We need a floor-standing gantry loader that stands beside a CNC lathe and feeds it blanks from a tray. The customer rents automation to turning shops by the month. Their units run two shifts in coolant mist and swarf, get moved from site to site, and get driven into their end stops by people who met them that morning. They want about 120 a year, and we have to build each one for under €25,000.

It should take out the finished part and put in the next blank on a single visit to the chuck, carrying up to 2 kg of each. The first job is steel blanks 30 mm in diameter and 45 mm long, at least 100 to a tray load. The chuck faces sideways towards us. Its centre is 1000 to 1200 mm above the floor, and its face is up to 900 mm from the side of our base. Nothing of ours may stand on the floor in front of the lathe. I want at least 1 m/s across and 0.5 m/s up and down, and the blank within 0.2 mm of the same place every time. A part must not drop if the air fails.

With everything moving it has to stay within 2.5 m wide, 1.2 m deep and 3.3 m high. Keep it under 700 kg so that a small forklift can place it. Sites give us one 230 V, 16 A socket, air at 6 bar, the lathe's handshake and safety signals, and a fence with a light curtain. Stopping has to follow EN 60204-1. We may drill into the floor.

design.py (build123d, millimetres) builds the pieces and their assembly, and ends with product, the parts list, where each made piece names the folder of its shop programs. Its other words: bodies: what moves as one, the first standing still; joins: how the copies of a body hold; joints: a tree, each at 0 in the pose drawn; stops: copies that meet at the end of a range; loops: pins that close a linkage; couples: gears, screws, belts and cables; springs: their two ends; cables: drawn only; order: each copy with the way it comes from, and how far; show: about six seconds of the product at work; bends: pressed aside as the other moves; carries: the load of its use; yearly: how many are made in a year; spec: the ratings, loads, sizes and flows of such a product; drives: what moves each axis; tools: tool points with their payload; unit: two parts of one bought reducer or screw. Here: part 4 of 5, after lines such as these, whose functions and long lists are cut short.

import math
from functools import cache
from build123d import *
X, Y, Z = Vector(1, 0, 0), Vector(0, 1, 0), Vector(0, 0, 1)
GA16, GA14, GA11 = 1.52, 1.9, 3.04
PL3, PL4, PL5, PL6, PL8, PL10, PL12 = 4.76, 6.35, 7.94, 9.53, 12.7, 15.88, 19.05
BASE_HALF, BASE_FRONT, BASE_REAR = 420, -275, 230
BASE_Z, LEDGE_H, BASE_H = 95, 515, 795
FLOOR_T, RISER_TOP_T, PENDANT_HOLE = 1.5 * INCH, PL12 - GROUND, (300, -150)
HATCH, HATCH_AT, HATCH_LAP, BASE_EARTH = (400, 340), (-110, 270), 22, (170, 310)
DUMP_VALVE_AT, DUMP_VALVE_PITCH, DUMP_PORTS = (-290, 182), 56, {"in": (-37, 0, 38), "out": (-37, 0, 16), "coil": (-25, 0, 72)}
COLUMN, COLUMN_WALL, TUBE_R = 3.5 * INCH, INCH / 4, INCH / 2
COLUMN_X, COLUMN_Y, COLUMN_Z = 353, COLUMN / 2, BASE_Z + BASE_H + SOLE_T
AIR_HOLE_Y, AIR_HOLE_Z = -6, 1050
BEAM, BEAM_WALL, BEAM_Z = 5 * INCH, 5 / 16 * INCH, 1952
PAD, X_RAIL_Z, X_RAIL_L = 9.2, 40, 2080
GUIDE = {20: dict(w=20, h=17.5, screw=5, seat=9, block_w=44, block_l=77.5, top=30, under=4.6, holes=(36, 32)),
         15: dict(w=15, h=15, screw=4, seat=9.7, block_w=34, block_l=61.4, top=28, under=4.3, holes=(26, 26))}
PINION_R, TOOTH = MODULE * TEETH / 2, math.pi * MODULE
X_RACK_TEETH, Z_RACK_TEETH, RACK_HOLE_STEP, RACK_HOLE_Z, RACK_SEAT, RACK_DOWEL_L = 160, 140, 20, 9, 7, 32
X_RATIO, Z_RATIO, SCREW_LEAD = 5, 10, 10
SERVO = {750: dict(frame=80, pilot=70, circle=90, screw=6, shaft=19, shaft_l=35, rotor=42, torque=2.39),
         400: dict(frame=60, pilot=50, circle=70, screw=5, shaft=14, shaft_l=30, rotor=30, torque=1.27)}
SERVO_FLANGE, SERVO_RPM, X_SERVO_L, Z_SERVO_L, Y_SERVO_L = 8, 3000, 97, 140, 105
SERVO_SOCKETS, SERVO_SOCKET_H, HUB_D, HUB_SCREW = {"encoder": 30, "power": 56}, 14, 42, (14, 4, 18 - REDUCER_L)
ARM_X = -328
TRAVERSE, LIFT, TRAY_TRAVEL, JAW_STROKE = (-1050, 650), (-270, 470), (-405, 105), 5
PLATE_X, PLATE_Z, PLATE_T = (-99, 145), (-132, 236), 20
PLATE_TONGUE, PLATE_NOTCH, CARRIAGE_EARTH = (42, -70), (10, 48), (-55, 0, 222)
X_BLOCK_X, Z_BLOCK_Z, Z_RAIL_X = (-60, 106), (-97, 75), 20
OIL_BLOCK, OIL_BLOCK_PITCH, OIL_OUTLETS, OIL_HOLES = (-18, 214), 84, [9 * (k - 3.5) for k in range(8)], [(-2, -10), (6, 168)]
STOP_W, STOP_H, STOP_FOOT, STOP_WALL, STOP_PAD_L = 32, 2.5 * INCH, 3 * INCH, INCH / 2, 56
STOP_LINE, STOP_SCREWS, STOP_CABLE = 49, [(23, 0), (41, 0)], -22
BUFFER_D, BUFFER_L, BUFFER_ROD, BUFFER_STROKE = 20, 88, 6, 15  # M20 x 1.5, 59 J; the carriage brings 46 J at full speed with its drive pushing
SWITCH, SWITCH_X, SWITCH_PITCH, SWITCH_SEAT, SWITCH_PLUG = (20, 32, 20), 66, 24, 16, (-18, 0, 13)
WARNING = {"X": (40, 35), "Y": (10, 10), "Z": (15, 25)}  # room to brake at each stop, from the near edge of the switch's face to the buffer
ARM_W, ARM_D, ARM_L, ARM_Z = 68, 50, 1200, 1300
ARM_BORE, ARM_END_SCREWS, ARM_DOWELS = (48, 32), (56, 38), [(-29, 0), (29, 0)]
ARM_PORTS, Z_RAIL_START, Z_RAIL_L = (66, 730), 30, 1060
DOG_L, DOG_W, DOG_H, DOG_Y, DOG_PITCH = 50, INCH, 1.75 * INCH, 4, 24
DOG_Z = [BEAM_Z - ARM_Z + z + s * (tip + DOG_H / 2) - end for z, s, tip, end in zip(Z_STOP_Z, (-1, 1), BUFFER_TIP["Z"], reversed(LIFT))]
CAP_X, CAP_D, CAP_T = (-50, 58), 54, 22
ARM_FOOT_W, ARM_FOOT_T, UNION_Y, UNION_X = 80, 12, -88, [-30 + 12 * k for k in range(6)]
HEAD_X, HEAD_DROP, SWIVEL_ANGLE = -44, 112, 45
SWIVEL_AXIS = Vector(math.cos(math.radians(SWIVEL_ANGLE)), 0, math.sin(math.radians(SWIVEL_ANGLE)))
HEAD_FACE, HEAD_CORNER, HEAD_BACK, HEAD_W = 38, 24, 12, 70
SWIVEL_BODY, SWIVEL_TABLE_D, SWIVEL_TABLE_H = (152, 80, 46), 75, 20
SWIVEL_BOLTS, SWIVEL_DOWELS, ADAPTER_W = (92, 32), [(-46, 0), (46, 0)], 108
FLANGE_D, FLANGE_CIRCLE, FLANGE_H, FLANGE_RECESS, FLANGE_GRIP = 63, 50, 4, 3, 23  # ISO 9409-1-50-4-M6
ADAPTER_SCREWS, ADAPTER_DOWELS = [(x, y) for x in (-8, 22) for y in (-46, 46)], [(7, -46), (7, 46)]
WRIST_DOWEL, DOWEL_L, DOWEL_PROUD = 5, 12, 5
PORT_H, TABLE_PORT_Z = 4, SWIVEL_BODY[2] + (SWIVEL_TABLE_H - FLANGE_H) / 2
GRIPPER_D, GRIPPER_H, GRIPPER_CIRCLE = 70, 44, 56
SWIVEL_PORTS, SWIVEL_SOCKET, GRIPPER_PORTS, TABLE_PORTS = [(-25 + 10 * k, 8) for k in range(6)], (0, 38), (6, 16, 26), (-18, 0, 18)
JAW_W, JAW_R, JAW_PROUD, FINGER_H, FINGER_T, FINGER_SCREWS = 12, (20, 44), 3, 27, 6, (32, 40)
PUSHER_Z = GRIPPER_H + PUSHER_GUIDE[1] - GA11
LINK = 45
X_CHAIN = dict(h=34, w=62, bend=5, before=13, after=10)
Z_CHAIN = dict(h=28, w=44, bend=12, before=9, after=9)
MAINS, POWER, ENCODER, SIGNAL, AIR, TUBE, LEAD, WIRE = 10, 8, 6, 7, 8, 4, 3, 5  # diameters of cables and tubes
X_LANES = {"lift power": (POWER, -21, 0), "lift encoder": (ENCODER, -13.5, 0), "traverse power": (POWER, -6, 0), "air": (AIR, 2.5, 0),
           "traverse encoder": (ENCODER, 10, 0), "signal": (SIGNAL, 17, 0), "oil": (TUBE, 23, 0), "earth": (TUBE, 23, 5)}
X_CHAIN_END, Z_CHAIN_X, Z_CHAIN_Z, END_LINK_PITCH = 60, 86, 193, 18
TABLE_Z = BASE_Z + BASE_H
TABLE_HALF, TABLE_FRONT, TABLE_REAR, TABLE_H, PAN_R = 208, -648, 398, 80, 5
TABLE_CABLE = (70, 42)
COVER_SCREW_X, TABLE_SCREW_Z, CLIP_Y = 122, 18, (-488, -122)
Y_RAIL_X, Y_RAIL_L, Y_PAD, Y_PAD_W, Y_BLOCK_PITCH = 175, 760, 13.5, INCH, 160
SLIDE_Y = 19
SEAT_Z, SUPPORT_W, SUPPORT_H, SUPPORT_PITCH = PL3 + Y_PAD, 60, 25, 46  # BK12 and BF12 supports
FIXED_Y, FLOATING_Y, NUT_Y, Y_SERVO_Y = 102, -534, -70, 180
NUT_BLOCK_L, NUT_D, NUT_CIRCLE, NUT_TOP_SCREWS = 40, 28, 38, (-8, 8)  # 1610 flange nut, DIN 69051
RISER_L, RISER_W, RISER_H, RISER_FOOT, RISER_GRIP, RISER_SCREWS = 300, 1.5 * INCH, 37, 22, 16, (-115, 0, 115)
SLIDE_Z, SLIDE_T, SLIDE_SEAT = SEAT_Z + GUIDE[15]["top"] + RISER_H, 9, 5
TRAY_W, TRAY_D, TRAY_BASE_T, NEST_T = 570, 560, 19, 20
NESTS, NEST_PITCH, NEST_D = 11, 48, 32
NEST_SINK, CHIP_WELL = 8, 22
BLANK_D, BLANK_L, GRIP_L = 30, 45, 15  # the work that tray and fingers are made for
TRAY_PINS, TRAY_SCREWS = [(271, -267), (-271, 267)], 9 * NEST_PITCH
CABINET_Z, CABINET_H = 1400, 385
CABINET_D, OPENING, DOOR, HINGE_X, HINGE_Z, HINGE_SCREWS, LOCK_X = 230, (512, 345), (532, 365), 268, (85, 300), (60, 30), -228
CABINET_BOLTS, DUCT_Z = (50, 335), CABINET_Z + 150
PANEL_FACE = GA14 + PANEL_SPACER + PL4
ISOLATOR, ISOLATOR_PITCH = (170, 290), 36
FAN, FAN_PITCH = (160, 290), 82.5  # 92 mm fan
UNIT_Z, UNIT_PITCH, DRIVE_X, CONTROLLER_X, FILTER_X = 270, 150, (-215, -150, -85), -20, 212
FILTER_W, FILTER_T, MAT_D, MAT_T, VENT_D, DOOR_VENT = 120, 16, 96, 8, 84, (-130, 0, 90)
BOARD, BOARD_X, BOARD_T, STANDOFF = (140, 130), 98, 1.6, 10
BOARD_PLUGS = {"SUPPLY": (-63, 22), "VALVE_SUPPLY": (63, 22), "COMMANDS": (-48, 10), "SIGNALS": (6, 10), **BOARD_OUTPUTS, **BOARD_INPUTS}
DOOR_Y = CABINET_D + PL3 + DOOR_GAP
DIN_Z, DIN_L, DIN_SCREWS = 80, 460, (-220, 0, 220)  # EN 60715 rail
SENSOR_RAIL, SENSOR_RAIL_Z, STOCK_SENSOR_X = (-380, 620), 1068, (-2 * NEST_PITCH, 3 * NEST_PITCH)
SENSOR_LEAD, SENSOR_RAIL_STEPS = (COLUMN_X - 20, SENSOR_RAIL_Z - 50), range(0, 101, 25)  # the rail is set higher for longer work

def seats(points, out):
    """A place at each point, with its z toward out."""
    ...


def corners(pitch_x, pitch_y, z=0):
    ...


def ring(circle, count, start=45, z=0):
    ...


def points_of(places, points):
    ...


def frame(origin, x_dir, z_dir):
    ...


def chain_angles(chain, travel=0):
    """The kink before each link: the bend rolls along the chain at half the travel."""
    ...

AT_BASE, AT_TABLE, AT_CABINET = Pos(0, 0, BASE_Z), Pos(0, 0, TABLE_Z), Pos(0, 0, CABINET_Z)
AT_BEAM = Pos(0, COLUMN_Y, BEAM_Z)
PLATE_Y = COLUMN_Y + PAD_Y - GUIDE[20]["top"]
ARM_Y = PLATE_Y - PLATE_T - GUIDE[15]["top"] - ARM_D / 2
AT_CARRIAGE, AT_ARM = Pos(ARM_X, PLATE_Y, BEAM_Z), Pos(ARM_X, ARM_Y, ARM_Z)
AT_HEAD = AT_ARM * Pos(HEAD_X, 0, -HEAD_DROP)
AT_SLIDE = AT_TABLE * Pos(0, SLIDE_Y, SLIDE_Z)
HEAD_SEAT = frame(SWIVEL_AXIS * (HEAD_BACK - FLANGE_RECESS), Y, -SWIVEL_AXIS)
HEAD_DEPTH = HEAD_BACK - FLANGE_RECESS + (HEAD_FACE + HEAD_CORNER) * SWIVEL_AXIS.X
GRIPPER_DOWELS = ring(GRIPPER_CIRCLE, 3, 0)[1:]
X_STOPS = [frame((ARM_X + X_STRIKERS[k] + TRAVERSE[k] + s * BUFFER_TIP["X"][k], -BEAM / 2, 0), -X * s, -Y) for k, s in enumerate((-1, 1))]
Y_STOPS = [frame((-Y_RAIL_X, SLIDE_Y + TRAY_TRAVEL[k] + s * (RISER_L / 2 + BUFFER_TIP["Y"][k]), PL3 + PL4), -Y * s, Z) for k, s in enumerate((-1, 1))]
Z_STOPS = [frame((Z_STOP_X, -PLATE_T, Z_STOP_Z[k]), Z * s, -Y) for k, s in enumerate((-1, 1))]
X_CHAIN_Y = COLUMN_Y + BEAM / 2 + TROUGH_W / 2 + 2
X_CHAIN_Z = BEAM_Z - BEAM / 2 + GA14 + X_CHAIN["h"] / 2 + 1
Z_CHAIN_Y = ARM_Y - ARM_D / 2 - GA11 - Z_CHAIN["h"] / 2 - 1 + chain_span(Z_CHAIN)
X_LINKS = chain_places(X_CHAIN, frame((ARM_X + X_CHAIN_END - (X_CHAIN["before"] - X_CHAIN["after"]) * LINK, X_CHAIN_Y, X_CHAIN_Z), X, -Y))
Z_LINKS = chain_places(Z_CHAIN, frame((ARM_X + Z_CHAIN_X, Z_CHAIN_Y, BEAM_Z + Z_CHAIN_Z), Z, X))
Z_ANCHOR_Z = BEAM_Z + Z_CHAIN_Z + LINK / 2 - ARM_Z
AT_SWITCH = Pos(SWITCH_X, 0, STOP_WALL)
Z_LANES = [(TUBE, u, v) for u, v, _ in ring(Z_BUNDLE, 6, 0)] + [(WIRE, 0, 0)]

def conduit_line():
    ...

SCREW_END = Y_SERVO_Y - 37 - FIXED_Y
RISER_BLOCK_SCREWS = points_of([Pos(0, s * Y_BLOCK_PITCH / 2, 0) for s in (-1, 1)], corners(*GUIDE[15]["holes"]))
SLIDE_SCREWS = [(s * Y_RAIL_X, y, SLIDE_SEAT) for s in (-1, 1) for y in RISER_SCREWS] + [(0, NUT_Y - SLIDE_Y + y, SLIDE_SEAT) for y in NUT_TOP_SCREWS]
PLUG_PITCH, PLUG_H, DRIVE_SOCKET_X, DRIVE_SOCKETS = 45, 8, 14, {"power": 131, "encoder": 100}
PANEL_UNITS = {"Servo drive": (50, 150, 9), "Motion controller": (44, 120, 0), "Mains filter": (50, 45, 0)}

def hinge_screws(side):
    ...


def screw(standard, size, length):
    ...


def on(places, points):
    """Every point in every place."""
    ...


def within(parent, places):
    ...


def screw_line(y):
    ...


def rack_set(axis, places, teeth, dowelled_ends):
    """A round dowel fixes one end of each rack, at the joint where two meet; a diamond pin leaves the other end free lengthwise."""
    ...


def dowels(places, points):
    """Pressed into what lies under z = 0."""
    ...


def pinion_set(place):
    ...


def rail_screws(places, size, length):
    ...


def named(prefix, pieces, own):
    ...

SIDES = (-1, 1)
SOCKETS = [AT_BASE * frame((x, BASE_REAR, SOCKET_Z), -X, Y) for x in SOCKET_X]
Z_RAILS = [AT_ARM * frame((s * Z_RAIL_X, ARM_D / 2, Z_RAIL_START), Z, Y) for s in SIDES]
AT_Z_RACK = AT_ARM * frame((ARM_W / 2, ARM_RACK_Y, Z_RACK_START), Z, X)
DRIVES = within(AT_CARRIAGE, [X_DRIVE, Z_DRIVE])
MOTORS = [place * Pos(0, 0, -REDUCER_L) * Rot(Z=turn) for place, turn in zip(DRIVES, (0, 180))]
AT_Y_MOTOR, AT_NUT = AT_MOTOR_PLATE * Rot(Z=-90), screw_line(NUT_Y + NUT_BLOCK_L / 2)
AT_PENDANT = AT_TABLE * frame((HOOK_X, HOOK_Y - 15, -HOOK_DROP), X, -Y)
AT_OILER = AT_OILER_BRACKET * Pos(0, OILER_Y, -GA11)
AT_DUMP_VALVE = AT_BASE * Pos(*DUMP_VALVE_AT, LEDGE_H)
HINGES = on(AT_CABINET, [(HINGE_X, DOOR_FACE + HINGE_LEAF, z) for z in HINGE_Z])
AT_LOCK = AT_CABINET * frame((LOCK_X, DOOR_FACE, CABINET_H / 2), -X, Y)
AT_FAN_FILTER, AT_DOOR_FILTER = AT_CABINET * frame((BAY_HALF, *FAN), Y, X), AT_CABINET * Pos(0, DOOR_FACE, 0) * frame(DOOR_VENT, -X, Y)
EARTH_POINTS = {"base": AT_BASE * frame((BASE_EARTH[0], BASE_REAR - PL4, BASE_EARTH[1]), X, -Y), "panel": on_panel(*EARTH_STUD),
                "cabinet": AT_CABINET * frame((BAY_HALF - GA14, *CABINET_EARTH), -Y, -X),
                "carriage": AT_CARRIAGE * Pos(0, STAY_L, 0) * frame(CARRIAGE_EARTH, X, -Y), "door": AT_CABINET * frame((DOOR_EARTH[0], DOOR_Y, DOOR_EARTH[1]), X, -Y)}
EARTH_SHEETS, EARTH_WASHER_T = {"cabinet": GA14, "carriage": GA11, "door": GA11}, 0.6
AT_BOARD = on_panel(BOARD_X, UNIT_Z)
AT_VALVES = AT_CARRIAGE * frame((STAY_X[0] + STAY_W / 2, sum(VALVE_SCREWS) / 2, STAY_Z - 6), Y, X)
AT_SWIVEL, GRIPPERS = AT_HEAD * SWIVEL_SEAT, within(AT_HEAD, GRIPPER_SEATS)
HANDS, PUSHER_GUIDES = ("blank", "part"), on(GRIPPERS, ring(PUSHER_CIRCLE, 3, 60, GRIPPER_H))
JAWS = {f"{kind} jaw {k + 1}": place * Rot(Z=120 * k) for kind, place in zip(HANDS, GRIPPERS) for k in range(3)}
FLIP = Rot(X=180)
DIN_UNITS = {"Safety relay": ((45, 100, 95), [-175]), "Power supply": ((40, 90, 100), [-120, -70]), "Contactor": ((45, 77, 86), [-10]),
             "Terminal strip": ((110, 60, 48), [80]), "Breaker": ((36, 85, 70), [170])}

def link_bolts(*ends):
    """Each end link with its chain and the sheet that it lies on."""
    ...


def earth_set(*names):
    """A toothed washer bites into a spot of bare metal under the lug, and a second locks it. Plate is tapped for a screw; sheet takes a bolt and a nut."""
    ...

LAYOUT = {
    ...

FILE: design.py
    "arm": {
        "Arm": [AT_ARM], "Z rail": Z_RAILS, "Z rail screw": rail_screws(Z_RAILS, 15, Z_RAIL_L),
        **rack_set("Z", [AT_Z_RACK], Z_RACK_TEETH, (0,)),
        "Arm cap": on(AT_ARM, [(0, 0, ARM_L)]), "Arm cap screw": on(AT_ARM, corners(*ARM_END_SCREWS, ARM_L + CAP_T - 9)),
        "Arm stop": on(AT_ARM, [(-ARM_W / 2, DOG_Y, z) for z in DOG_Z]),
        "Arm stop screw": within(AT_ARM, seats([(-ARM_W / 2 - DOG_L, DOG_Y, z + s * DOG_PITCH / 2) for z in DOG_Z for s in SIDES], -X)),
        "Chain anchor": on(AT_ARM, [(0, -ARM_D / 2, Z_ANCHOR_Z)]), "Anchor screw": within(AT_ARM, seats([(x, -ARM_D / 2 - GA11, Z_ANCHOR_Z) for x in (-15, 15)], -Y)),
        "Arm grommet": within(AT_ARM, seats([(0, -ARM_D / 2, z) for z in ARM_PORTS], -Y)),
        "Z chain end": [Z_LINKS[-1] * FLIP], "Z cable clamp": [Z_LINKS[-1] * FLIP], **link_bolts((Z_LINKS[-1] * FLIP, Z_CHAIN, GA11)),
        "Arm foot": [AT_ARM], "Arm foot screw": within(AT_ARM, seats(corners(*ARM_END_SCREWS, 6.5 - ARM_FOOT_T), -Z)),
        "Air union": on(AT_ARM, [(x, UNION_Y, 0) for x in UNION_X]),
        "Wrist adapter": [AT_HEAD], "Adapter screw": on(AT_ARM, ADAPTER_SCREWS),
        "Wrist dowel": dowels(AT_ARM * FLIP, ARM_DOWELS) + dowels(AT_ARM * Pos(0, 0, -ARM_FOOT_T), ADAPTER_DOWELS) + dowels(AT_SWIVEL, SWIVEL_DOWELS[:1]),
        "Swivel diamond pin": dowels(AT_SWIVEL, SWIVEL_DOWELS[1:]), "Swivel body": [AT_SWIVEL], "Swivel screw": on(AT_SWIVEL, corners(*SWIVEL_BOLTS, SWIVEL_BODY[2] - 7))},
    "head": {
        "Swivel table": [AT_SWIVEL], "Gripper head": [AT_HEAD], "Head diamond pin": [AT_HEAD * HEAD_SEAT * frame((x, y, DOWEL_L - DOWEL_PROUD), (x, y, 0), -Z) for x, y, _ in ring(FLANGE_CIRCLE, 1)],
        "Head screw": on(AT_HEAD * HEAD_SEAT, ring(FLANGE_CIRCLE, 2, 0, HEAD_DEPTH)), "Flange screw": on(AT_HEAD * HEAD_SEAT, ring(FLANGE_CIRCLE, 2, 90, FLANGE_GRIP)),
        "Wrist dowel": dowels(GRIPPERS, GRIPPER_DOWELS), "Gripper body": GRIPPERS, "Gripper screw": on(GRIPPERS, ring(GRIPPER_CIRCLE, 3, 60, GRIPPER_H - 7)),
        "Pusher spring": PUSHER_GUIDES, "Pusher guide": PUSHER_GUIDES},
    **{f"{kind} pusher": {"Pusher": on(place, [(0, 0, PUSHER_Z)])} for kind, place in zip(HANDS, GRIPPERS)},
    **{f"{kind} grip": {"Gripper piston": [place]} for kind, place in zip(HANDS, GRIPPERS)},
    **{body: {"Gripper jaw": [place], "Finger": on(place, [(0, 0, GRIPPER_H + JAW_PROUD)]),
              "Finger screw": on(place, [(x, 0, GRIPPER_H + JAW_PROUD + FINGER_T) for x in FINGER_SCREWS])} for body, place in JAWS.items()},
    "tray": {
        "Y block": [AT_TABLE * frame((s * Y_RAIL_X, SLIDE_Y + k * Y_BLOCK_PITCH / 2, SEAT_Z), Y, Z) for s in SIDES for k in SIDES],
        "Slide riser": on(AT_SLIDE, [(s * Y_RAIL_X, 0, -RISER_H) for s in SIDES]),
        "Riser screw": on(on(AT_SLIDE, [(s * Y_RAIL_X, 0, RISER_GRIP - RISER_H) for s in SIDES]), RISER_BLOCK_SCREWS),
        "Ball nut": [AT_NUT], "Nut bracket": [AT_NUT], "Ball nut screw": on(AT_NUT, ring(NUT_CIRCLE, 4, z=10)),
        "Nut shim": on(AT_SLIDE, [(0, NUT_Y - SLIDE_Y, 0)]), "Slide plate": [AT_SLIDE], "Slide screw": on(AT_SLIDE, SLIDE_SCREWS),
        "Tray pin": on(AT_SLIDE, [(*p, SLIDE_T) for p in TRAY_PINS]), "Tray pin nut": within(AT_SLIDE, seats(TRAY_PINS, -Z)),
        "Tray base": on(AT_SLIDE, [(0, 0, SLIDE_T)]), "Nest plate": on(AT_SLIDE, [(0, 0, SLIDE_T + TRAY_BASE_T)]),
        "Tray screw": within(AT_SLIDE, seats(corners(TRAY_SCREWS, TRAY_SCREWS, SLIDE_T), -Z))},
    "traverse pinion": named("X", pinion_set(DRIVES[0]), ["Reducer output"]),
    "lift pinion": named("Z", pinion_set(DRIVES[1]), ["Reducer output"]),

    "traverse rotor": {"X rotor": MOTORS[:1], "X reducer input": DRIVES[:1], "Hub screw": within(DRIVES[0], seats([HUB_SCREW], Y))},
    "lift rotor": {"Z rotor": MOTORS[1:], "Z reducer input": DRIVES[1:], "Hub screw": within(DRIVES[1], seats([HUB_SCREW], Y))},
    "tray screw": {"Ball screw": [screw_line(FIXED_Y)], "Screw locknut": [screw_line(FIXED_Y)], "Coupling": [screw_line(FIXED_Y + SCREW_END)], "Y rotor": [AT_Y_MOTOR],
                   "Fixed bearing inner": [screw_line(FIXED_Y)], "Floating bearing inner": [screw_line(FLOATING_Y)], "Circlip": [screw_line(FLOATING_Y - 5)]},
    "door": {"Cabinet door": on(AT_CABINET, [(0, DOOR_Y, 0)]), "Door leaf": HINGES, "Lock housing": [AT_LOCK], "Lock nut": on(AT_LOCK, [(0, 0, -GA11 - 4)]),
             "Hinge screw": within(AT_CABINET * Pos(0, DOOR_Y, 0), seats(hinge_screws(-1), -Y)), "Door gasket": on(AT_CABINET, [(0, DOOR_Y, 0)]), **earth_set("door"),
             "Filter grille": [AT_DOOR_FILTER], "Filter mat": [AT_DOOR_FILTER], "Filter screw": on(AT_DOOR_FILTER, corners(FAN_PITCH, FAN_PITCH, FILTER_T)),
             "Filter nut": on(AT_DOOR_FILTER * FLIP, corners(FAN_PITCH, FAN_PITCH, GA11))},
    "lock": {"Lock spindle": [AT_LOCK], "Lock cam": [AT_LOCK], "Lock screw": [AT_LOCK * Pos(0, 0, -17.1) * FLIP]},
    **{f"x link {k}": {"X chain link": [place]} for k, place in enumerate(X_LINKS[1:-1], 1)},
    **{f"z link {k}": {"Z chain link": [place]} for k, place in enumerate(Z_LINKS[1:-1], 1)},
}

CAP, BUTTON, SUNK = "ISO4762", "ISO7380", "ISO10642"
SCREWS = {
    "Socket screw": (CAP, 4, 10), "Column bolt": (CAP, 12, 35), "Beam bolt": (CAP, 8, 25), "X rail screw": (CAP, 5, 16), "X rack screw": (CAP, 6, 25),
    "Stop screw": (CAP, 8, 25), "Switch screw": (CAP, 3, 25), "Dump valve screw": (BUTTON, 5, 10), "Filter screw": (BUTTON, 4, 25), "Trough screw": (BUTTON, 5, 10), "Cap screw": (BUTTON, 6, 10),
    "Guard screw": (BUTTON, 6, 10), "Seam screw": (BUTTON, 5, 12), "Panel screw": (BUTTON, 5, 10), "Sensor rail screw": (BUTTON, 6, 10),
    "Stock sensor screw": (CAP, 3, 20), "Oiler bracket screw": (BUTTON, 5, 10), "Oiler screw": (BUTTON, 5, 10), "Air unit screw": (BUTTON, 5, 10),
    "Table bolt": (CAP, 10, 20), "Gusset screw": (CAP, 8, 20), "Cover screw": (BUTTON, 6, 10), "Clip screw": (BUTTON, 4, 12), "Y rail screw": (CAP, 4, 16),
    "Support screw": (CAP, 6, 40), "Motor plate screw": (CAP, 6, 25), "Y servo screw": (CAP, 5, 20), "Hook screw": (BUTTON, 4, 8),
    "Cabinet bolt": (BUTTON, 6, 10), "Hinge screw": (BUTTON, 5, 10), "Leaf screw": (CAP, 5, 16), "Spacer screw": (BUTTON, 5, 16), "Unit screw": (BUTTON, 4, 8), "DIN rail screw": (BUTTON, 4, 6),
    "Board screw": (BUTTON, 3, 6), "Earth screw": (BUTTON, 5, 8), "Earth bolt": (BUTTON, 5, 12), "Hatch screw": (BUTTON, 5, 10), "Fan screw": (BUTTON, 4, 25), "Isolator screw": (BUTTON, 4, 10),
    "X block screw": (CAP, 5, 16), "Z block screw": (CAP, 4, 16), "Reducer screw": (CAP, 6, 16), "Servo screw": (CAP, 6, 20),
    "X drive screw": (CAP, 6, 75), "Z drive screw": (CAP, 6, 25), "Stay screw": (CAP, 5, 30), "Chain plate screw": (BUTTON, 5, 12), "Link screw": (SUNK, 4, 14),
    "Valve screw": (CAP, 4, 30), "Distributor screw": (CAP, 5, 30), "Hood screw": (BUTTON, 4, 10), "Strap screw": (BUTTON, 4, 10),
    "Z rail screw": (CAP, 4, 16), "Z rack screw": (CAP, 6, 30), "Arm cap screw": (CAP, 6, 25), "Arm stop screw": (CAP, 6, 60), "Anchor screw": (BUTTON, 5, 12),
    "Arm foot screw": (CAP, 6, 20), "Adapter screw": (CAP, 6, 25), "Swivel screw": (CAP, 6, 50), "Head screw": (CAP, 6, 65), "Flange screw": (CAP, 6, 35), "Gripper screw": (CAP, 5, 45),
    "Finger screw": (CAP, 3, 12), "Riser screw": (CAP, 4, 20), "Ball nut screw": (CAP, 5, 20), "Slide screw": (BUTTON, 6, 16), "Tray screw": (SUNK, 6, 35),
    "Pinion screw": (SUNK, 6, 16), "Hub screw": (CAP, 5, 12), "Lock screw": (BUTTON, 5, 10),
}


def placed(name, shape=None):
    """Every copy of a piece; a screw's shape comes from its size."""
    shape = screw(*SCREWS[name]) if shape is None else shape
    return [place * shape for pieces in LAYOUT.values() for place in pieces.get(name, [])]


def numbered():
    """Piece, body and place of each copy, by its name."""
    table, count = {}, {}
    for body, pieces in LAYOUT.items():
        for name, places in pieces.items():
            for place in places:
                count[name] = count.get(name, 0) + 1
                table[f"{name}-{count[name]}"] = (name, body, place)
    return table


COPIES = numbered()


def copies(*names):
    """A piece's name stands for all of its copies."""
    return [copy for name in names for copy, (piece, _, _) in COPIES.items() if name in (copy, piece)]


def some(name, *numbers):
    return [f"{name}-{k}" for k in numbers]


def xyz(v):
    return [round(c, 4) + 0.0 for c in v]


# ---------------------------------------------------------------- order of assembly

def put(way, travel, *names):
    return [{"put": copies(*names), "from": xyz(way), "travel": travel}]


def start(*names):
    return [{"put": copies(*names)}]


def along_own_axis(travel, *names):
    """One step for each direction that the copies point in; a negative travel brings them from their far side."""
    ways = {}
    for copy in copies(*names):
        ways.setdefault(tuple(xyz(COPIES[copy][2].z_axis.direction * math.copysign(1, travel))), []).append(copy)
    return [step for way, group in ways.items() for step in put(way, abs(travel), *group)]


def fasten(*names):
    return along_own_axis(SCREWS[COPIES[copies(*names)[0]][0]][2] + 1, *names)


def fasten_singly(*names):
    return [step for copy in copies(*names) for step in fasten(copy)]


def through_door(*names):
    """Onto a side wall of the cabinet, from inside."""
    return [{"put": [copy], "path": [[-math.copysign(100, COPIES[copy][2].position.X), 0, 0], [0, CABINET_D, 0]]} for copy in copies(*names)]


def group(name, way, travel, *steps):
    return [{"group": name, "steps": sum(steps, [])}, {"put": [f"@{name}"], "from": xyz(way), "travel": travel}]


def stop_steps(k):
    return (along_own_axis(30, f"Stop bracket-{k}") + fasten(*some("Stop screw", 2 * k - 1, 2 * k))
            + along_own_axis(30, f"Limit switch-{k}") + fasten(*some("Switch screw", 2 * k - 1, 2 * k))
            + along_own_axis(BUFFER_L - BUFFER_STROKE, f"Buffer-{k}") + along_own_axis(55, f"Buffer nut-{k}"))


def reducer_steps(axis, k):
    return (start(f"{axis} reducer", f"{axis} reducer output", f"{axis} reducer input") + put(-Y, 60, f"Drive plate-{k}")
            + fasten(*some("Reducer screw", *range(4 * k - 3, 4 * k + 1))) + put(DRIVES[k - 1].x_axis.direction, 8, f"Pinion key-{k}"))


def servo_steps(axis, k):
    return put(Y, 40, f"{axis} servo", f"{axis} rotor") + fasten(*some("Servo screw", *range(4 * k - 3, 4 * k + 1))) + along_own_axis(50, f"Hub screw-{k}")


def pinion_steps(k):
    return put(-Y, 45, f"Pinion-{k}") + put(-Y, 10, f"Pinion washer-{k}") + fasten(f"Pinion screw-{k}")


def earth_stack(k):
    return [f"Earth washer-{2 * k - 1}", f"Earth lug-{k}", f"Earth washer-{2 * k}"]


def earth_steps(name):
    k = list(EARTH_POINTS).index(name) + 1
    stack = earth_stack(k)
    if name not in EARTH_SHEETS:
        return [step for copy in stack for step in along_own_axis(10, copy)] + fasten(f"Earth screw-{k}")
    k = list(EARTH_SHEETS).index(name) + 1
    return fasten(f"Earth bolt-{k}") + [step for copy in (*stack, f"Earth nut-{k}") for step in along_own_axis(10, copy)]


def link_steps(*numbers):
    return along_own_axis(45, *some("Link screw", *numbers)) + along_own_axis(10, *some("Link nut", *numbers))


def one_by_one(way, travel, *names):
    return [step for copy in copies(*names) for step in put(way, travel, copy)]


def threaded(*names):
    return [{"put": [copy], "in_place": "threaded"} for copy in copies(*names)]


ORDER = sum([
    # base weldment
    start("Floor plate"), put(-X, 60, "Left cheek"), put(X, 60, "Deck"), put(X, 60, "Right cheek"), put(Z, 30, "Riser top"),
    put(-Y, 30, "Base front"), put(Y, 30, "Base rear"), put(-Y, 30, "Riser panel-1"), put(Y, 30, "Riser panel-2"),
    put(-Z, 20, "Foot lug", "Anchor lug"), put(Z, 20, "Lug rib"), put(-Y, 20, "Table gusset"),
    *[group(f"foot {k}", -Z, 95, start(f"Levelling foot-{k}", f"Foot pad-{k}"), put(Z, 105, f"Foot nut-{k}")) for k in range(1, 5)],
    put(Y, 20, "Mains inlet", "Lathe socket", "Guard socket"), fasten("Socket screw"),
    [{"put": copies("Cord gland"), "path": [[0, 0, HATCH_AT[1]], [HATCH_AT[0] - PENDANT_HOLE[0], 0, 0], [0, BASE_REAR - BASE_FRONT, 0]]}],
    [{"put": [copy], "path": [[0, -40, 0], [HATCH_AT[0] - BASE_EARTH[0], 0, 0], [0, 100, 0]]} for copy in (*earth_stack(1), "Earth screw-1")],
    put(Y, 20, "Base hatch"), fasten("Hatch screw"), put(Z, 20, "Dump valve"), fasten("Dump valve screw"),
    # table and tray slide
    group("table frame", Z, 60, start("Table pan"), put(Z, 20, "Table rail pad", "Rear rail pad", "Screw pad", "Support pad", "Stop pad", "Table rib"), put(Z, 90, "Table end"), put(-Z, 20, "Table cleat")),
    fasten("Table bolt"), put(-Z, 35, *some("Slotted shim", 1, 2, 3, 4)), fasten("Gusset screw"), put(Z, 30, "Table grommet"), put(Z, 70, "Cable clip"), fasten("Clip screw"),
    put(Z, 80, "Y rail"), fasten("Y rail screw"), put(Y, 360, *some("Y block", 1, 3)), put(Y, 180, *some("Y block", 2, 4)),
    group("ball screw", Z, 80, start("Ball screw", "Ball nut"), put(-Y, 520, "Nut bracket"), fasten("Ball nut screw"),
          put(Y, 60, "Fixed support", "Fixed bearing outer", "Fixed bearing inner"), put(Y, 40, "Screw locknut"), put(Y, 20, "Coupling"),
          put(-Y, 25, "Floating support", "Floating bearing outer", "Floating bearing inner"), put(-Y, 12, "Circlip")),
    fasten("Support screw"), group("tray drive", Y, 35, start("Motor plate"), put(Y, 35, "Y servo", "Y rotor"), along_own_axis(110, "Y servo screw")), fasten("Motor plate screw"),
    stop_steps(3), stop_steps(4), put(Z, 50, "Slide riser"), fasten("Riser screw"),
    group("table cover", Z, 90, start("Table cover"), put(-Z, 10, "Riser seal", "Nut seal")), fasten("Cover screw"),
    put(Z, 10, "Nut shim"), put(Z, 20, "Slide plate"), fasten("Slide screw"), put(Z, 25, "Tray pin"), put(-Z, 15, "Tray pin nut"),
    group("tray", Z, 40, start("Nest plate"), put(-Z, 20, "Tray base"), fasten("Tray screw")),
    # columns and beam
    put(Z, 20, "Column dowel", "Diamond pin"),
    group("left column", Z, 30, start("Left column"), put(-Z, 20, "Column sole-1"), put(-Y, 50, "Column rib-1"), put(Z, 20, "Bracket flange"), put(-Z, 20, "Bracket web")),
    group("right column", Z, 30, start("Right column"), put(-Z, 20, "Column sole-2"), put(-Y, 50, "Column rib-2"), put(Z, 20, "Column head")),
    fasten_singly("Column bolt"),
    group("beam", Z, 30, start("Beam"), put(-Y, 20, "Lower pad", "Left upper pad", "Upper pad", "Right upper pad"), put(-X, 20, "Beam end-1"), put(X, 20, "Beam end-2")),
    one_by_one(-Z, 26, "Beam washer"), fasten_singly("Beam bolt"), put(Z, 150, "Column grommet"),
    put(-Y, 30, "X rail"), fasten("X rail screw"), put(-Y, 35, *some("Rack dowel", 1, 2), *some("Rack diamond pin", 1, 2)), one_by_one(-Y, 30, "X rack"), fasten("X rack screw"),
    put(X, 1000, *some("X block", 1, 3)), put(X, 850, *some("X block", 2, 4)), put(-Y, 30, "Beam grommet"), stop_steps(1), stop_steps(2), put(Z, 20, "Beam blind grommet"),
    put(Y, 30, "Chain trough"), fasten("Trough screw"), put(Z, 90, "X chain end-1", "X cable clamp-1"), link_steps(1, 2),
    put(-Z, 12, "Conduit fitting-2"), put(Z, 12, "Conduit nut-2"),
    # carriage, arm and their drives
    group("carriage and arm", -Y, 100, start("Arm"), put(Y, 40, "Rack dowel-3", "Rack diamond pin-3"), put(Y, 20, "Z rail"), fasten("Z rail screw"), put(Y, 30, "Z rack"), fasten("Z rack screw"),
          put(Z, 600, *some("Z block", 1, 3)), put(Z, 420, *some("Z block", 2, 4)),
          group("carriage", Y, 60, start("Carriage plate"), put(-Y, 30, "Carriage grommet"), group("lift drive", -Y, 100, reducer_steps("Z", 2)),
                put(-Y, 10, *some("Drive washer", 5, 6, 7, 8)), fasten("Z drive screw")), fasten("Z block screw")),
    fasten("X block screw"), servo_steps("Z", 2), pinion_steps(2),
    put(Z, 40, "Drive spacer"), group("traverse drive", Y, 60, reducer_steps("X", 1), servo_steps("X", 1), pinion_steps(1)),
    put(Y, 10, *some("Drive washer", 1, 2, 3, 4)), fasten("X drive screw"),
    stop_steps(5), stop_steps(6), put(-Y, 40, "Arm grommet"), put(-X, 20, "Arm stop"), fasten("Arm stop screw"), put(Z, 20, "Arm cap"), fasten("Arm cap screw"),
    put(Y, 20, "Oil distributor"), fasten("Distributor screw"),
    group("valves", Z, 80, start("Carriage stay-1"), put(X, 20, "Valve manifold"), fasten("Valve screw")), put(Z, 40, "Carriage stay-2"), fasten("Stay screw"),
    group("chain plate", Y, 100, start("Chain plate"), put(-Z, 20, "X chain end-2", "X cable clamp-2"), put(-Y, 20, "Z chain end-1", "Z cable clamp-1"), link_steps(3, 4, 5, 6), earth_steps("carriage")),
    fasten("Chain plate screw"),
    group("chain anchor", -Y, 30, start("Chain anchor"), put(-Y, 20, "Z chain end-2", "Z cable clamp-2"), link_steps(7, 8)), fasten("Anchor screw"),
    threaded("X chain link", "Z chain link"),
    # wrist and grippers
    put(-Z, 10, *some("Wrist dowel", 1, 2)), put(-Z, 20, "Arm foot"), along_own_axis(40, "Arm foot screw"),
    group("wrist adapter", -Z, 20, start("Wrist adapter"), along_own_axis(10, *some("Wrist dowel", 3, 4, 5), "Swivel diamond pin")), fasten("Adapter screw"), put(Z, 25, "Air union"),
    put(-SWIVEL_AXIS, 20, "Swivel body", "Swivel table"), fasten("Swivel screw"),
    group("head", -SWIVEL_AXIS, 20, start("Gripper head"), put(SWIVEL_AXIS, 15, "Head diamond pin"), along_own_axis(10, *some("Wrist dowel", 6, 7, 8, 9))),
    fasten("Head screw"), along_own_axis(60, "Flange screw"),
    put(-Z, 20, "Gripper body-1", "Gripper piston-1", *some("Gripper jaw", 1, 2, 3)), put(-X, 20, "Gripper body-2", "Gripper piston-2", *some("Gripper jaw", 4, 5, 6)), along_own_axis(60, "Gripper screw"),
    along_own_axis(10, "Finger"), fasten("Finger screw"), along_own_axis(30, "Pusher spring"), along_own_axis(20, "Pusher"), along_own_axis(30, "Pusher guide"),
    # panels and cabinet
    put(Y, 100, "Apron panel", "Head panel"), put(Y, 80, *some("Slotted shim", *range(5, 13))), fasten("Panel screw"),
    group("cabinet", Y, 120, start("Cabinet shell"), put(-Z, 20, "Cabinet end-1"), put(Z, 20, "Cabinet end-2"), group("door frame", Y, 20, start("Cabinet frame"), put(-Y, 10, "Hinge nut"))),
    put(Y, 70, *some("Slotted shim", *range(13, 17))), through_door("Cabinet bolt", "Cabinet grommet", "Fan"), put(Y, 20, "Column blind grommet"),
    put(X, 20, "Filter grille-1", "Filter mat-1"), fasten("Fan screw"), fasten("Earth bolt-1"), through_door(*earth_stack(3), "Earth nut-1"),
    put(-X, 45, "Isolator"), through_door("Isolator screw"), put(-X, 10, "Warning plate"),
    put(-X, 12, "Conduit fitting-1"), through_door("Conduit nut-1"), threaded("Conduit"), put(Y, 250, "Panel spacer"),
    group("electrics", Y, 250, start("Mounting plate"), put(Y, 20, "DIN rail"), fasten("DIN rail screw"), put(X, 440, *DIN_UNITS),
          put(Y, 20, "Servo drive", "Motion controller", "Mains filter"), fasten("Unit screw"), put(Y, 10, "Board standoff"), put(Y, 20, "IO board"), fasten("Board screw"),
          earth_steps("panel")),
    fasten("Spacer screw"),
    [{"group": "door", "steps": start("Cabinet door") + put(-Y, 10, "Door gasket") + put(Y, 20, "Frame leaf-1", "Door leaf-1") + put(Y, 20, "Frame leaf-2", "Door leaf-2") + fasten("Hinge screw")
      + put(Y, 20, "Lock housing", "Lock spindle") + put(-Y, 20, "Lock nut") + put(-Y, 20, "Lock cam") + fasten("Lock screw")
      + put(Y, 20, "Filter grille-2", "Filter mat-2") + fasten("Filter screw") + put(-Y, 10, "Filter nut") + earth_steps("door")},
     {"put": ["@door"], "path": [[12.5, 0, 0], [0, 40, 0]]}], along_own_axis(25, "Leaf screw"),
    # covers, guards, air, oil and pendant
    group("left hood", -X, 260, start("Hood left"), put(-X, 10, "Hood strap"), fasten("Strap screw-1"), put(X, 10, "Strap nut")),
    put(-Y, 400, "Hood right"), put(-X, 260, "Hood lid"), fasten("Hood screw"), fasten("Strap screw-2"),
    group("beam guard", -Y, 460, start("Beam guard"), put(-X, 20, "Left cap"), put(X, 20, "Right cap")), fasten("Cap screw"),
    put(Y, 20, "Sensor rail"), fasten("Sensor rail screw"), put(Y, 30, "Sensor grommet"), put(-Y, 20, "Stock sensor"), fasten("Stock sensor screw"),
    group("left guard", -X, 520, start("Left guard"), put(-Z, 10, "Guard rib-1"), put(Z, 10, "Guard rib-2")),
    group("right guard", X, 30, start("Right guard"), put(-Z, 10, "Guard rib-3"), put(Z, 10, "Guard rib-4")),
    fasten("Guard screw"), fasten("Seam screw"), put(-X, 10, "Seam nut"),
    put(Y, 30, "Oiler bracket"), fasten("Oiler bracket screw"), put(Y, 110, "Oiler pump", "Oiler tank"), fasten("Oiler screw"),
    put(-X, 20, "Air unit", "Air grommet"), fasten("Air unit screw"), put(-Z, 20, "Pendant hook"), fasten("Hook screw"),
    [{"put": copies("Pendant", "Pendant screen", "Pendant keys", "Pendant dial", "Emergency stop", "Mode switch"), "path": [[0, 0, 16], [0, -120, 0]]}],
], [])


def joined(kind, piece, *others):
    return [[a, b, kind] for a in copies(piece) for b in copies(*others)]


# MIG fillets and butts on plate, TIG on the guards and the cabinet; the gasket, the warning plate and the table's seals are self-adhesive.
# Screws on the moving links and on the pinions are set with thread locker, which is not listed as a join
JOINS = sum([
    joined("weld", "Floor plate", "Left cheek", "Right cheek", "Base front", "Base rear", "Foot lug", "Anchor lug"),
    joined("weld", "Deck", "Left cheek", "Right cheek", "Base front", "Base rear", "Riser panel"),
    joined("weld", "Riser top", "Left cheek", "Right cheek", "Riser panel"),
    *[joined("weld", name, "Base front", "Base rear", "Riser panel") for name in ("Left cheek", "Right cheek")],
    *[joined("weld", f"Lug rib-{k}", f"Foot lug-{k}", "Base front" if k < 3 else "Base rear") for k in range(1, 5)],
    joined("weld", "Riser panel-1", "Table gusset"),
    joined("weld", "Left column", "Column sole-1", "Column rib-1", "Bracket flange", "Bracket web"), joined("weld", "Bracket web", "Bracket flange"),
    joined("weld", "Right column", "Column sole-2", "Column rib-2", "Column head"),
    *[joined("weld", f"Column rib-{k}", f"Column sole-{k}") for k in (1, 2)],
    joined("weld", "Beam", "Lower pad", "Left upper pad", "Upper pad", "Right upper pad", "Beam end"), joined("weld", "Beam guard", "Left cap", "Right cap"),
    joined("weld", "Left guard", *some("Guard rib", 1, 2)), joined("weld", "Right guard", *some("Guard rib", 3, 4)), joined("glue", "Door gasket", "Cabinet door"), joined("glue", "Warning plate", "Cabinet shell"),
    joined("weld", "Table pan", "Table rail pad", "Rear rail pad", "Screw pad", "Support pad", "Stop pad", "Table rib", "Table end", "Table cleat"),
    joined("weld", "Cabinet shell", "Cabinet end", "Cabinet frame"), joined("weld", "Cabinet frame", "Cabinet end", "Hinge nut"),
    joined("glue", "Table cover", "Riser seal", "Nut seal"),
    *[joined("press", f"Rack dowel-{k}", name) for k, name in enumerate(("Upper pad", "Upper pad", "Arm"), 1)],
    *[joined("press", f"Rack diamond pin-{k}", name) for k, name in enumerate(("Left upper pad", "Right upper pad", "Arm"), 1)],
    *[joined("press", f"Wrist dowel-{k}", "Arm" if k < 3 else "Wrist adapter" if k < 6 else "Gripper head") for k in range(1, 10)],
    joined("press", "Swivel diamond pin", "Wrist adapter"), joined("press", "Head diamond pin", "Gripper head"),
    joined("press", "Diamond pin", "Riser top"), joined("press", "Column dowel", "Riser top"), joined("press", "Floating bearing inner", "Ball screw"),
    joined("clamp", "Coupling", "Ball screw", "Y rotor"), joined("clamp", "X reducer input", "X rotor"), joined("clamp", "Z reducer input", "Z rotor"),
    *[joined("clamp", name, "DIN rail") for name in DIN_UNITS], joined("clamp", "Conduit fitting", "Conduit"),
    joined("rests", "Tray base", "Slide plate"), joined("rests", "Pendant", "Pendant hook"),
], [])



def joint(name, kind, parent, place, axis, travel=None, moves=None, **more):
    return {"name": name, "type": kind, "on": parent, "moves": moves or name, "at": xyz(place.position), "axis": xyz(axis), **({"range": list(travel)} if travel else {}), **more}


CHAINS = {"traverse": ("x", X_CHAIN, X_LINKS, "frame", "carriage"), "lift": ("z", Z_CHAIN, Z_LINKS, "carriage", "arm")}
LINK_SWING = 45


def chain_bodies(axis):
    letter, _, places, fixed, moving = CHAINS[axis]
    return [fixed, *(f"{letter} link {k}" for k in range(1, len(places) - 1)), moving]


def chain_joints(axis):
    _, chain, places, _, _ = CHAINS[axis]
    bodies, kinks = chain_bodies(axis), chain_angles(chain)
    back = [0, 0.5] + [LINK_SWING] * len(places)  # the first free link lies on the chain's support
    return [joint(bodies[k], "hinge", bodies[k - 1], places[k], places[k].z_axis.direction, (-back[k] - kinks[k], LINK_SWING - kinks[k]), limp=True) for k in range(1, len(places) - 1)]


def chain_loop(axis):
    last = CHAINS[axis][2][-1]
    return {"between": chain_bodies(axis)[-2:], "at": xyz(last.position), "axis": xyz(last.z_axis.direction)}


PINION_TURN = math.degrees(1 / PINION_R)
GEAR_EFFICIENCY, SCREW_EFFICIENCY, OVERLOAD = 0.94, 0.9, 3
SPEED = {"traverse": 1000, "lift": 600, "tray": 500}
FORCE = {"traverse": SERVO[750]["torque"] * X_RATIO * GEAR_EFFICIENCY / PINION_R * 1000,
         "lift": SERVO[750]["torque"] * Z_RATIO * GEAR_EFFICIENCY / PINION_R * 1000,
         "tray": SERVO[400]["torque"] * 2 * math.pi * SCREW_EFFICIENCY / SCREW_LEAD * 1000}
PEAK = {"traverse": 1250, "lift": 1680, "tray": OVERLOAD * FORCE["tray"]}  # the first two are set in the drives, to spare the buffers


def run(axis, begin, end):
    chain, bodies = CHAINS[axis][1], chain_bodies(axis)
    marks = sorted((s for s in range(-24 * LINK, 24 * LINK, 2 * LINK) if min(begin, end) < s < max(begin, end)), reverse=end < begin) + [end]
    steps = []
    for before, s in zip([begin] + marks, marks):
        kinks = {bodies[k]: round(a - b, 3) for k, (a, b) in enumerate(zip(chain_angles(chain, s), chain_angles(chain))) if k not in (0, 1, len(bodies) - 3, len(bodies) - 1)}
        steps.append({"move": {axis: s, **kinks}, "seconds": max(round(abs(s - before) / SPEED[axis], 3), 0.02), "steady": True})
    return steps


def move(name, to, seconds):
    return [{"move": {name: to}, "seconds": seconds}]


OVER_NEST, ROW = -4 * NEST_PITCH - ARM_X - HEAD_X, ARM_Y - SLIDE_Y - 3 * NEST_PITCH
FINGERTIP_Z = ARM_Z - HEAD_DROP - HEAD_FACE - GRIPPER_H - JAW_PROUD - FINGER_H
AT_BLANK = round(TABLE_Z + SLIDE_Z + SLIDE_T + TRAY_BASE_T - NEST_SINK + BLANK_L - GRIP_L - FINGERTIP_Z)
BEFORE_CHUCK, IN_CHUCK, AT_CHUCK, UP, SHUT = -870, -900, -90, LIFT[1] - WARNING["Z"][0] - 5, JAW_STROKE / 2
SHOW = sum([
    # take a blank
    run("traverse", 0, OVER_NEST), move("tray", ROW, 0.6), run("lift", 0, AT_BLANK), move("blank grip", SHUT, 0.15), run("lift", AT_BLANK, UP),
    # change it for the finished part in the chuck
    run("traverse", OVER_NEST, BEFORE_CHUCK), run("lift", UP, AT_CHUCK),
    run("traverse", BEFORE_CHUCK, IN_CHUCK), move("part grip", SHUT + 1, 0.15), run("traverse", IN_CHUCK, BEFORE_CHUCK), move("swivel", 180, 0.75),
    run("traverse", BEFORE_CHUCK, IN_CHUCK), move("blank grip", 0, 0.15), run("traverse", IN_CHUCK, BEFORE_CHUCK), run("lift", AT_CHUCK, UP),
    # put the part into the empty nest
    run("traverse", BEFORE_CHUCK, OVER_NEST), run("lift", UP, AT_BLANK), move("part grip", 0, 0.15), run("lift", AT_BLANK, 0),
], [])


# ---------------------------------------------------------------- cables, air tubes and oil lines

SHEATH, SERVO_SHEATH, ENCODER_SHEATH, AIR_TUBE, OIL_TUBE = "black rubber", "#26272b plastic", "#45474d plastic", "#c9cbcc plastic", "#d9cfa8 plastic"
LIVE, LOW_VOLTAGE, EARTH, BUS, SAFETY = "black plastic", "#2456a6 plastic", "#9bc53d plastic", "grey plastic", "#5c5e63 plastic"
SERVO_CABLES = {"power": (POWER, SERVO_SHEATH), "encoder": (ENCODER, ENCODER_SHEATH)}
FRONT_LANE, CLIMB_X = CABINET_D - 26, 12


def station(body, point, way):
    return [body, [round(c, 2) + 0.0 for c in point], xyz(way)]


def bent(body, d, *points, radius=None):
    """A run from corner to corner, each rounded to five diameters where there is room."""
    p = [Vector(point) for point in points]
    legs = [b - a for a, b in zip(p, p[1:])]
    halves = [0, *(math.radians(a.get_angle(b)) / 2 for a, b in zip(legs, legs[1:])), 0]
    room = [(leg.length - 1) / (math.tan(a) + math.tan(b) + 1e-9) for leg, a, b in zip(legs, halves, halves[1:])]
    ways = [leg.normalized() for leg in legs]
    run = [station(body, p[0], ways[0])]
    for k in range(1, len(legs)):
        r, before, after = min(radius or 5 * d, room[k - 1], room[k]), ways[k - 1], ways[k]
        reach = r * math.tan(halves[k])
        crown = station(body, p[k] + (after - before) * (reach / 2 / (1 + math.cos(halves[k]))), (before + after).normalized())
        run += [station(body, p[k] - before * reach, before), crown, station(body, p[k] + after * reach, after)] if reach > 1 else [crown]
    return run + [station(body, p[-1], ways[-1])]


def cable(d, finish, *runs):
    return {"d": d, "finish": finish, "through": sum(runs, [])}


def lead(d, finish, *points, body="frame"):
    return cable(d, finish, bent(body, d, *points))


def beside(points, shift):
    """The corners of a line that keeps its place in a bundle, shift away from the middle at the start."""
    p = [Vector(point) for point in points]
    ways = [(b - a).normalized() for a, b in zip(p, p[1:])]
    line = [p[0] + shift]
    for corner, before, after in zip(p[1:], ways, ways[1:] + ways[-1:]):
        line.append(line[-1] + before * ((corner - line[-1]).dot(before + after) / before.dot(before + after)))
    return line


def at(place, *points):
    return points_of([place], points)


def in_chain(axis, across, inward=0):
    return [station(body, *at(place, (LINK / 2, inward, across)), place.x_axis.direction) for body, place in zip(chain_bodies(axis), CHAINS[axis][2])][1:-1]


def servo_socket(place, watts, length, kind, reach):
    """The last corner before a motor's socket, and the socket."""
    y, z = SERVO[watts]["frame"] / 2 + SERVO_SOCKET_H, SERVO_SOCKETS[kind] - length
    return at(place, (0, y + reach, z), (0, y, z))


def drive_socket(k, kind, z):
    """A socket under a servo drive, and the corner at height z below it."""
    return [(DRIVE_X[k] - DRIVE_SOCKET_X, PANEL_FACE + DRIVE_SOCKETS[kind], height) for height in (CABINET_Z + UNIT_Z + 7 - UNIT_PITCH / 2 - PLUG_H, z)]


def unit_plug(name, x, row, y=FRONT_LANE):
    """A plug on the face of a unit, and the corner in front of it."""
    return [(x, depth, CABINET_Z + UNIT_Z + row * PLUG_PITCH) for depth in (PANEL_FACE + PANEL_UNITS[name][1] + PLUG_H, y)]


def terminal(name, dx, reach, k=0):
    """A terminal of a unit on the rail, and the corner above it, or below it if reach is negative."""
    (_, height, depth), xs = DIN_UNITS[name]
    z = CABINET_Z + DIN_Z + math.copysign(height / 2, reach)
    return [(xs[k] + dx, PANEL_FACE + depth - 24, z + dz) for dz in (0, reach)]


def board_plug(name, reach, dx=2):
    x, y = BOARD_PLUGS[name]
    return at(AT_BOARD, *((x + dx, y, STANDOFF + BOARD_T + z) for z in (0, reach)))


def link(d, finish, start, end, *corners):
    return lead(d, finish, *start, *corners, *reversed(end))


def to_carriage(name, finish, source, slot, climb, *target):
    """From the cabinet through its slot in the conduit and its lane in the traverse chain, then up between the two motors."""
    line, (u, v), (d, lane, inward) = Pos(0, X_CHAIN_Y, 0) * conduit_line(), slot, X_LANES[name]
    rise = [(ARM_X + CLIMB_X - inward, X_CHAIN_Y + lane, z) for z in (X_LINKS[-1].position.Z - inward, BEAM_Z + climb)]
    hose = [(line @ (k / 12) + Y * v + Y.cross(line % (k / 12)) * u, line % (k / 12)) for k in range(13)]
    mouth, top = hose[0][0], hose[-1][0]
    return cable(d, finish, bent("frame", d, *source(mouth), mouth), [station("frame", *s) for s in hose[1:-1]],
                 bent("frame", d, top, (top.X, top.Y, X_CHAIN_Z + 30), *at(X_LINKS[0], (-10, inward, -lane), (LINK / 2, inward, -lane))), in_chain("traverse", -lane, inward),
                 bent("carriage", d, *at(X_LINKS[-1], (LINK / 2, inward, -lane)), *rise, *target))


def from_terminal(dx):
    start = terminal("Terminal strip", dx, -32)
    return lambda mouth: [*start, (start[1][0], mouth.Y, start[1][2]), (-40, mouth.Y, mouth.Z)]


def earth_lug(name, reach=50):
    return at(EARTH_POINTS[name], (20, 0, 4), (reach, 0, 4))


def oil_line(k, *points):
    x, z = OIL_BLOCK[0] + OIL_OUTLETS[k], OIL_BLOCK[1] - 17
    return lead(LEAD, OIL_TUBE, *at(AT_CARRIAGE, (x, 7.5, z), (x, 7.5, z - 8), *points), body="carriage")


def oil_to_x_block(k, lane, x, z):
    """Down between the plate and the rack, to the inner end of a block."""
    end = x + math.copysign(GUIDE[20]["block_l"] / 2, lane - x)
    return oil_line(k, (lane, 3, 152), (lane, 3, z), (end, 5, z))


def oil_to_z_block(k, row, side):
    """Through the plate, to the upper end of a block."""
    (x, z), end = OIL_HOLES[row], Z_BLOCK_Z[row] + GUIDE[15]["block_l"] / 2
    x, front = x + 2 * side, -PLATE_T - 10
    behind = [] if row else [(x, 3, 152), (x, 3, 30)]
    return oil_line(k, *behind, (x, 13, z), (x, front, z), (side * Z_RAIL_X, front, end + 15), (side * Z_RAIL_X, front, end))


def from_drive(k, kind):
    return lambda mouth: [*drive_socket(k, kind, mouth.Z), mouth + X * 32]


def from_left_column(start, lane):
    """A line that goes in by the hole in the left column, and turns into the conduit inside the cabinet."""
    return lambda mouth: [*start, *up_left_column(lane, -262), (-262, mouth.Y, mouth.Z)]


def into_cabinet(side, lane, x):
    """From inside a column through its grommet, along the wiring duct to x; power keeps to the back, signals to the front."""
    u, v = lane
    return [(side * (COLUMN_X + u), COLUMN_Y + v, DUCT_Z + u), (x, COLUMN_Y + v, DUCT_Z + u)]


def up_left_column(lane, x):
    u, v = lane
    return [(-COLUMN_X - reach, COLUMN_Y + AIR_HOLE_Y + 0.4 * v, AIR_HOLE_Z - u) for reach in (COLUMN / 2 + 28 - u, u)] + into_cabinet(-1, lane, x)


def up_right_column(lane, x):
    u, v = lane
    return [(COLUMN_X + u, COLUMN_Y + v, z) for z in (TABLE_Z - 110 - 2 * u + v, COLUMN_Z + 60)] + into_cabinet(1, lane, x)


def under_table(x, y, z, lane):
    return [*at(AT_TABLE, (x, y, z)), (x, y, TABLE_Z - 110 - 2 * lane[0] + lane[1])]


def to_input(name, way_in, lane):
    """A sensor's lead along the wiring duct to its plug on the board."""
    plug = board_plug(name, 30, 4)
    return [*way_in(lane, plug[0].X), *reversed(plug)]


def switch_tail(place, x=STOP_CABLE):
    """From a limit switch's plug through the upright of its bracket."""
    return at(place * AT_SWITCH, SWITCH_PLUG, (x - SWITCH_X, *SWITCH_PLUG[1:]))


def from_socket(k, dx, lane, x):
    """From a socket at the back of the base through the deck and up the right column."""
    depth = COLUMN_Y + lane[1] - BASE_REAR
    return [*at(SOCKETS[k], (dx, 0, -14), (dx, 0, depth), (dx, 220, depth)), *up_right_column(lane, x)]


def to_terminal(way_in, name, dx):
    """Along the wiring duct, and down to a terminal of a unit on the rail."""
    end = Vector(terminal(name, dx, 1)[0])
    run = way_in(end.X)
    return [*run, (end.X, end.Y, run[-1][2]), end]


def to_wrist(k):
    """From the valves through the lift chain and the arm: six tubes round the sensor cable, which is the last."""
    d, u, v = Z_LANES[k]
    y, front = Z_CHAIN_Y - PLATE_Y, Z_LINKS[-1].position.Y - ARM_Y
    upper = beside(at(AT_CARRIAGE, (Z_CHAIN_X, y, Z_CHAIN_Z + LINK / 2), (Z_CHAIN_X, y, 140), (26, y, 140), (26, y, 198), (26, 165, 198)), X * u - Y * v)
    port = (20 * (k // 2 - 1), -26 + 20 * (k % 2), 54) if k < 6 else (20, -41, 46)
    valve = at(AT_VALVES, port)[0]
    lower = beside(at(AT_ARM, (Z_CHAIN_X, front, Z_ANCHOR_Z), (Z_CHAIN_X, front, ARM_PORTS[1]), (0, front, ARM_PORTS[1]), (0, 0, ARM_PORTS[1]),
                      (0, 0, ARM_PORTS[0]), (0, -40, ARM_PORTS[0])), X * u + Y * v)
    z = lower[-1].Z - ARM_Z
    if k < 6:
        end = at(AT_ARM, (UNION_X[k], UNION_Y, z), (UNION_X[k], UNION_Y, 16))
    else:
        socket = swivel_port(SWIVEL_SOCKET, 30)
        end = [(socket[0].X, socket[0].Y, ARM_Z + z), *socket]
    return cable(d, SHEATH, bent("carriage", d, valve, (upper[-1].X, valve.Y, valve.Z), *reversed(upper)), in_chain("lift", u, v), bent("arm", d, *lower, *end))


def swivel_port(port, reach):
    return at(AT_SWIVEL, *((-SWIVEL_BODY[0] / 2 - PORT_H - x, *port) for x in (reach, 0)))


def to_gripper(place, k):
    """From the swivel's feed-through to a gripper: two tubes and the lead of its switch."""
    side = -place.y_axis.direction.Y
    rim = AT_SWIVEL * Rot(Z=90 - 90 * side - TABLE_PORTS[k])
    reach = 22 + 6 * k
    return lead(TUBE if k < 2 else LEAD, SHEATH, *at(rim, *((SWIVEL_TABLE_D / 2 + PORT_H + r, 0, TABLE_PORT_Z) for r in (0, reach))),
                *at(place, *((0, -GRIPPER_D / 2 - PORT_H - r, GRIPPER_PORTS[k]) for r in (reach, 0))), body="head")


SLOTS = [p[:2] for p in ring(17, 6, 0)]
AIR_COIL = [*at(AT_DUMP_VALVE, DUMP_PORTS["out"], (-105, 0, DUMP_PORTS["out"][2])), (-395, 165, 780), (-426, 140, 812), (-426, 60, 812),
            (-434, 16, 822), (-530, 20, 830), (-528, 26, 950), (-428, 32, 948), (-426, 34, 838), (-524, 38, 838), (-520, 38, 940), (-432, 40, 944)]
OIL_OUTLET = at(AT_OILER, (-40, -30, -36), (-62, -30, -36), (-62, -50, -100), (-64, -96, -100))

CARRIAGE_CABLES = [
    to_carriage("lift power", SERVO_SHEATH, from_drive(1, "power"), SLOTS[4], 222, *at(MOTORS[1], (54, 108, SERVO_SOCKETS["power"] - Z_SERVO_L)),
                *servo_socket(MOTORS[1], 750, Z_SERVO_L, "power", 54)),
    to_carriage("lift encoder", ENCODER_SHEATH, from_drive(1, "encoder"), SLOTS[5], 210, *at(MOTORS[1], (42, 105, SERVO_SOCKETS["encoder"] - Z_SERVO_L)),
                *servo_socket(MOTORS[1], 750, Z_SERVO_L, "encoder", 51)),
    to_carriage("traverse power", SERVO_SHEATH, from_drive(0, "power"), SLOTS[0], 215, *servo_socket(MOTORS[0], 750, X_SERVO_L, "power", 52)),
    to_carriage("air", AIR_TUBE, from_left_column(AIR_COIL, (4, 8)), (0, 0), 185, *at(AT_VALVES, (108, -29, 10), (47, -29, 10))),
    to_carriage("traverse encoder", ENCODER_SHEATH, from_drive(0, "encoder"), SLOTS[1], 200, *servo_socket(MOTORS[0], 750, X_SERVO_L, "encoder", 37)),
    to_carriage("signal", SHEATH, from_terminal(-10), SLOTS[3], 205, *at(AT_VALVES, (122, -9, 10), (47, -9, 10))),
    to_carriage("oil", OIL_TUBE, from_left_column(OIL_OUTLET, (-4, 8)), SLOTS[2], 230,
                *at(AT_CARRIAGE, (CLIMB_X, 100, 230), (OIL_BLOCK[0], 55, OIL_BLOCK[1]), (OIL_BLOCK[0], 25, OIL_BLOCK[1]))),
    to_carriage("earth", EARTH, from_terminal(12), (-11, 6.5), CARRIAGE_EARTH[2], *reversed(earth_lug("carriage", 34))),
    *[oil_to_x_block(k, lane, X_BLOCK_X[k > 1], s * X_RAIL_Z) for k, lane, s in ((0, -11, 1), (1, -7.6, -1), (6, 26.5, -1), (7, 30.5, 1))],
    *[oil_to_z_block(2 + k, k // 2, SIDES[k % 2]) for k in range(4)],
    *[lead(LEAD, SHEATH, switch_tail(AT_CARRIAGE * stop)[0], *at(AT_CARRIAGE * Z_STOPS[1], *((STOP_CABLE + 2 * s, 0, z) for z in (STOP_WALL + SWITCH_PLUG[2], -34))),
           *at(AT_VALVES, (-72, -34, 10 + 4 * s), (-47, -34, 10 + 4 * s)), body="carriage") for stop, s in zip(Z_STOPS, SIDES)]]
WRIST_CABLES = [
    *[to_wrist(k) for k in range(7)],
    *[lead(TUBE, SHEATH, *at(AT_ARM, (x, UNION_Y, -20), (x, UNION_Y, -26)), *swivel_port(port, 20.5), body="arm") for x, port in zip(UNION_X, SWIVEL_PORTS)],
    *[to_gripper(place, k) for place in GRIPPERS for k in range(3)]]
PENDANT_CORD = [(-88, -570, 424), (-92, -560, 320), (-61, -545, 230), (-10, -530, 160), (94, -500, 74), (213, -470, 24), (324, -435, 16), (408, -396, 22), (456, -345, 30), (452, -270, 52), (420, -238, 56)]
CLIP_LINE = (PL3 - TABLE_HALF + 4, TABLE_SCREW_Z + 7)
FRAME_CABLES = [
    lead(MAINS, SHEATH, *from_socket(0, 0, (6, 13), -250), (-250, 205, DUCT_Z + 6),
         *at(AT_CABINET, (-285, 215, ISOLATOR[1] - 70), (-285, ISOLATOR[0], ISOLATOR[1] - 45), (-285, ISOLATOR[0], ISOLATOR[1] - 11))),
    lead(TUBE, EARTH, *to_terminal(lambda x: from_socket(0, 8, (0, 6), x), "Terminal strip", 52)),
    lead(POWER, SHEATH, *from_socket(1, 4, (-3, -3), 90), (12, 41, DUCT_Z + 22), (12, 180, DUCT_Z + 22), *reversed(unit_plug("Motion controller", CONTROLLER_X, 0, 180))),
    lead(ENCODER, SAFETY, *to_terminal(lambda x: from_socket(1, -4, (15, 4), x), "Safety relay", 19)),
    lead(ENCODER, SAFETY, *to_terminal(lambda x: from_socket(2, 0, (15, -3), x), "Safety relay", 12)),
    cable(POWER, SHEATH, bent("frame", POWER, *at(AT_PENDANT, (-96, -348, 0)), *PENDANT_CORD, radius=300),
          bent("frame", POWER, (380, -205, 54), *((*PENDANT_HOLE, z) for z in (52, BASE_Z + FLOOR_T, 260)), (310, 38, 540), (310, 38, 680), *up_right_column((6, -5), 50),
               (CONTROLLER_X, 39, DUCT_Z + 22), (CONTROLLER_X, 180, DUCT_Z + 22), *reversed(unit_plug("Motion controller", CONTROLLER_X, -1, 180)))),
    *[lead(*SERVO_CABLES[kind], *reversed(servo_socket(AT_Y_MOTOR, 400, Y_SERVO_L, kind, x - 44)), *under_table(x, TABLE_CABLE[1], SEAT_Z + SUPPORT_H, lane),
           *up_right_column(lane, DRIVE_X[2] - DRIVE_SOCKET_X), *reversed(drive_socket(2, kind, DUCT_Z + lane[0])))
      for kind, x, lane in (("power", 74, (-5, 14)), ("encoder", 84, (-12, -2)))],
    *[lead(LEAD, SHEATH, *switch_tail(AT_TABLE * stop), *at(AT_TABLE, *detour, (x, y, CLIP_LINE[1])), *under_table(x, TABLE_CABLE[1], CLIP_LINE[1], lane),
           *to_input(name, up_right_column, lane))
      for name, stop, detour, x, y, lane in (("TRAY_OUT", Y_STOPS[0], [(CLIP_LINE[0], y, CLIP_LINE[1]) for y in (-624, 370)], 62, 370, (-10, -12)),
                                             ("TRAY_IN", Y_STOPS[1], [], 58, 362, (-5, -12)))],
    *[lead(LEAD, SHEATH, *switch_tail(AT_BEAM * stop), *at(AT_BEAM * stop, (STOP_CABLE, 0, -BEAM / 2)),
           *at(AT_BEAM, (s * COLUMN_X, 0, 0), (s * COLUMN_X, 0, -BEAM)), *to_input(name, lambda lane, x: into_cabinet(s, lane, x), (5, -14)))
      for name, stop, s in zip(("LEFT_END", "RIGHT_END"), X_STOPS, SIDES)],
    *[lead(LEAD, SHEATH, *((*p, SENSOR_RAIL_Z + 2 * s) for p in ((x, COLUMN), (x, COLUMN + 20), (SENSOR_LEAD[0] - 60, COLUMN + 20), (SENSOR_LEAD[0], COLUMN + 50 + 2 * s))),
           *((SENSOR_LEAD[0], y, SENSOR_LEAD[1] - 2 * s) for y in (COLUMN + 50 + 2 * s, 26)),
           *to_input(name, lambda lane, end: into_cabinet(1, lane, end), (2 * s - 1, -18))) for name, x, s in zip(("STOCK_1", "STOCK_2"), STOCK_SENSOR_X, SIDES)],
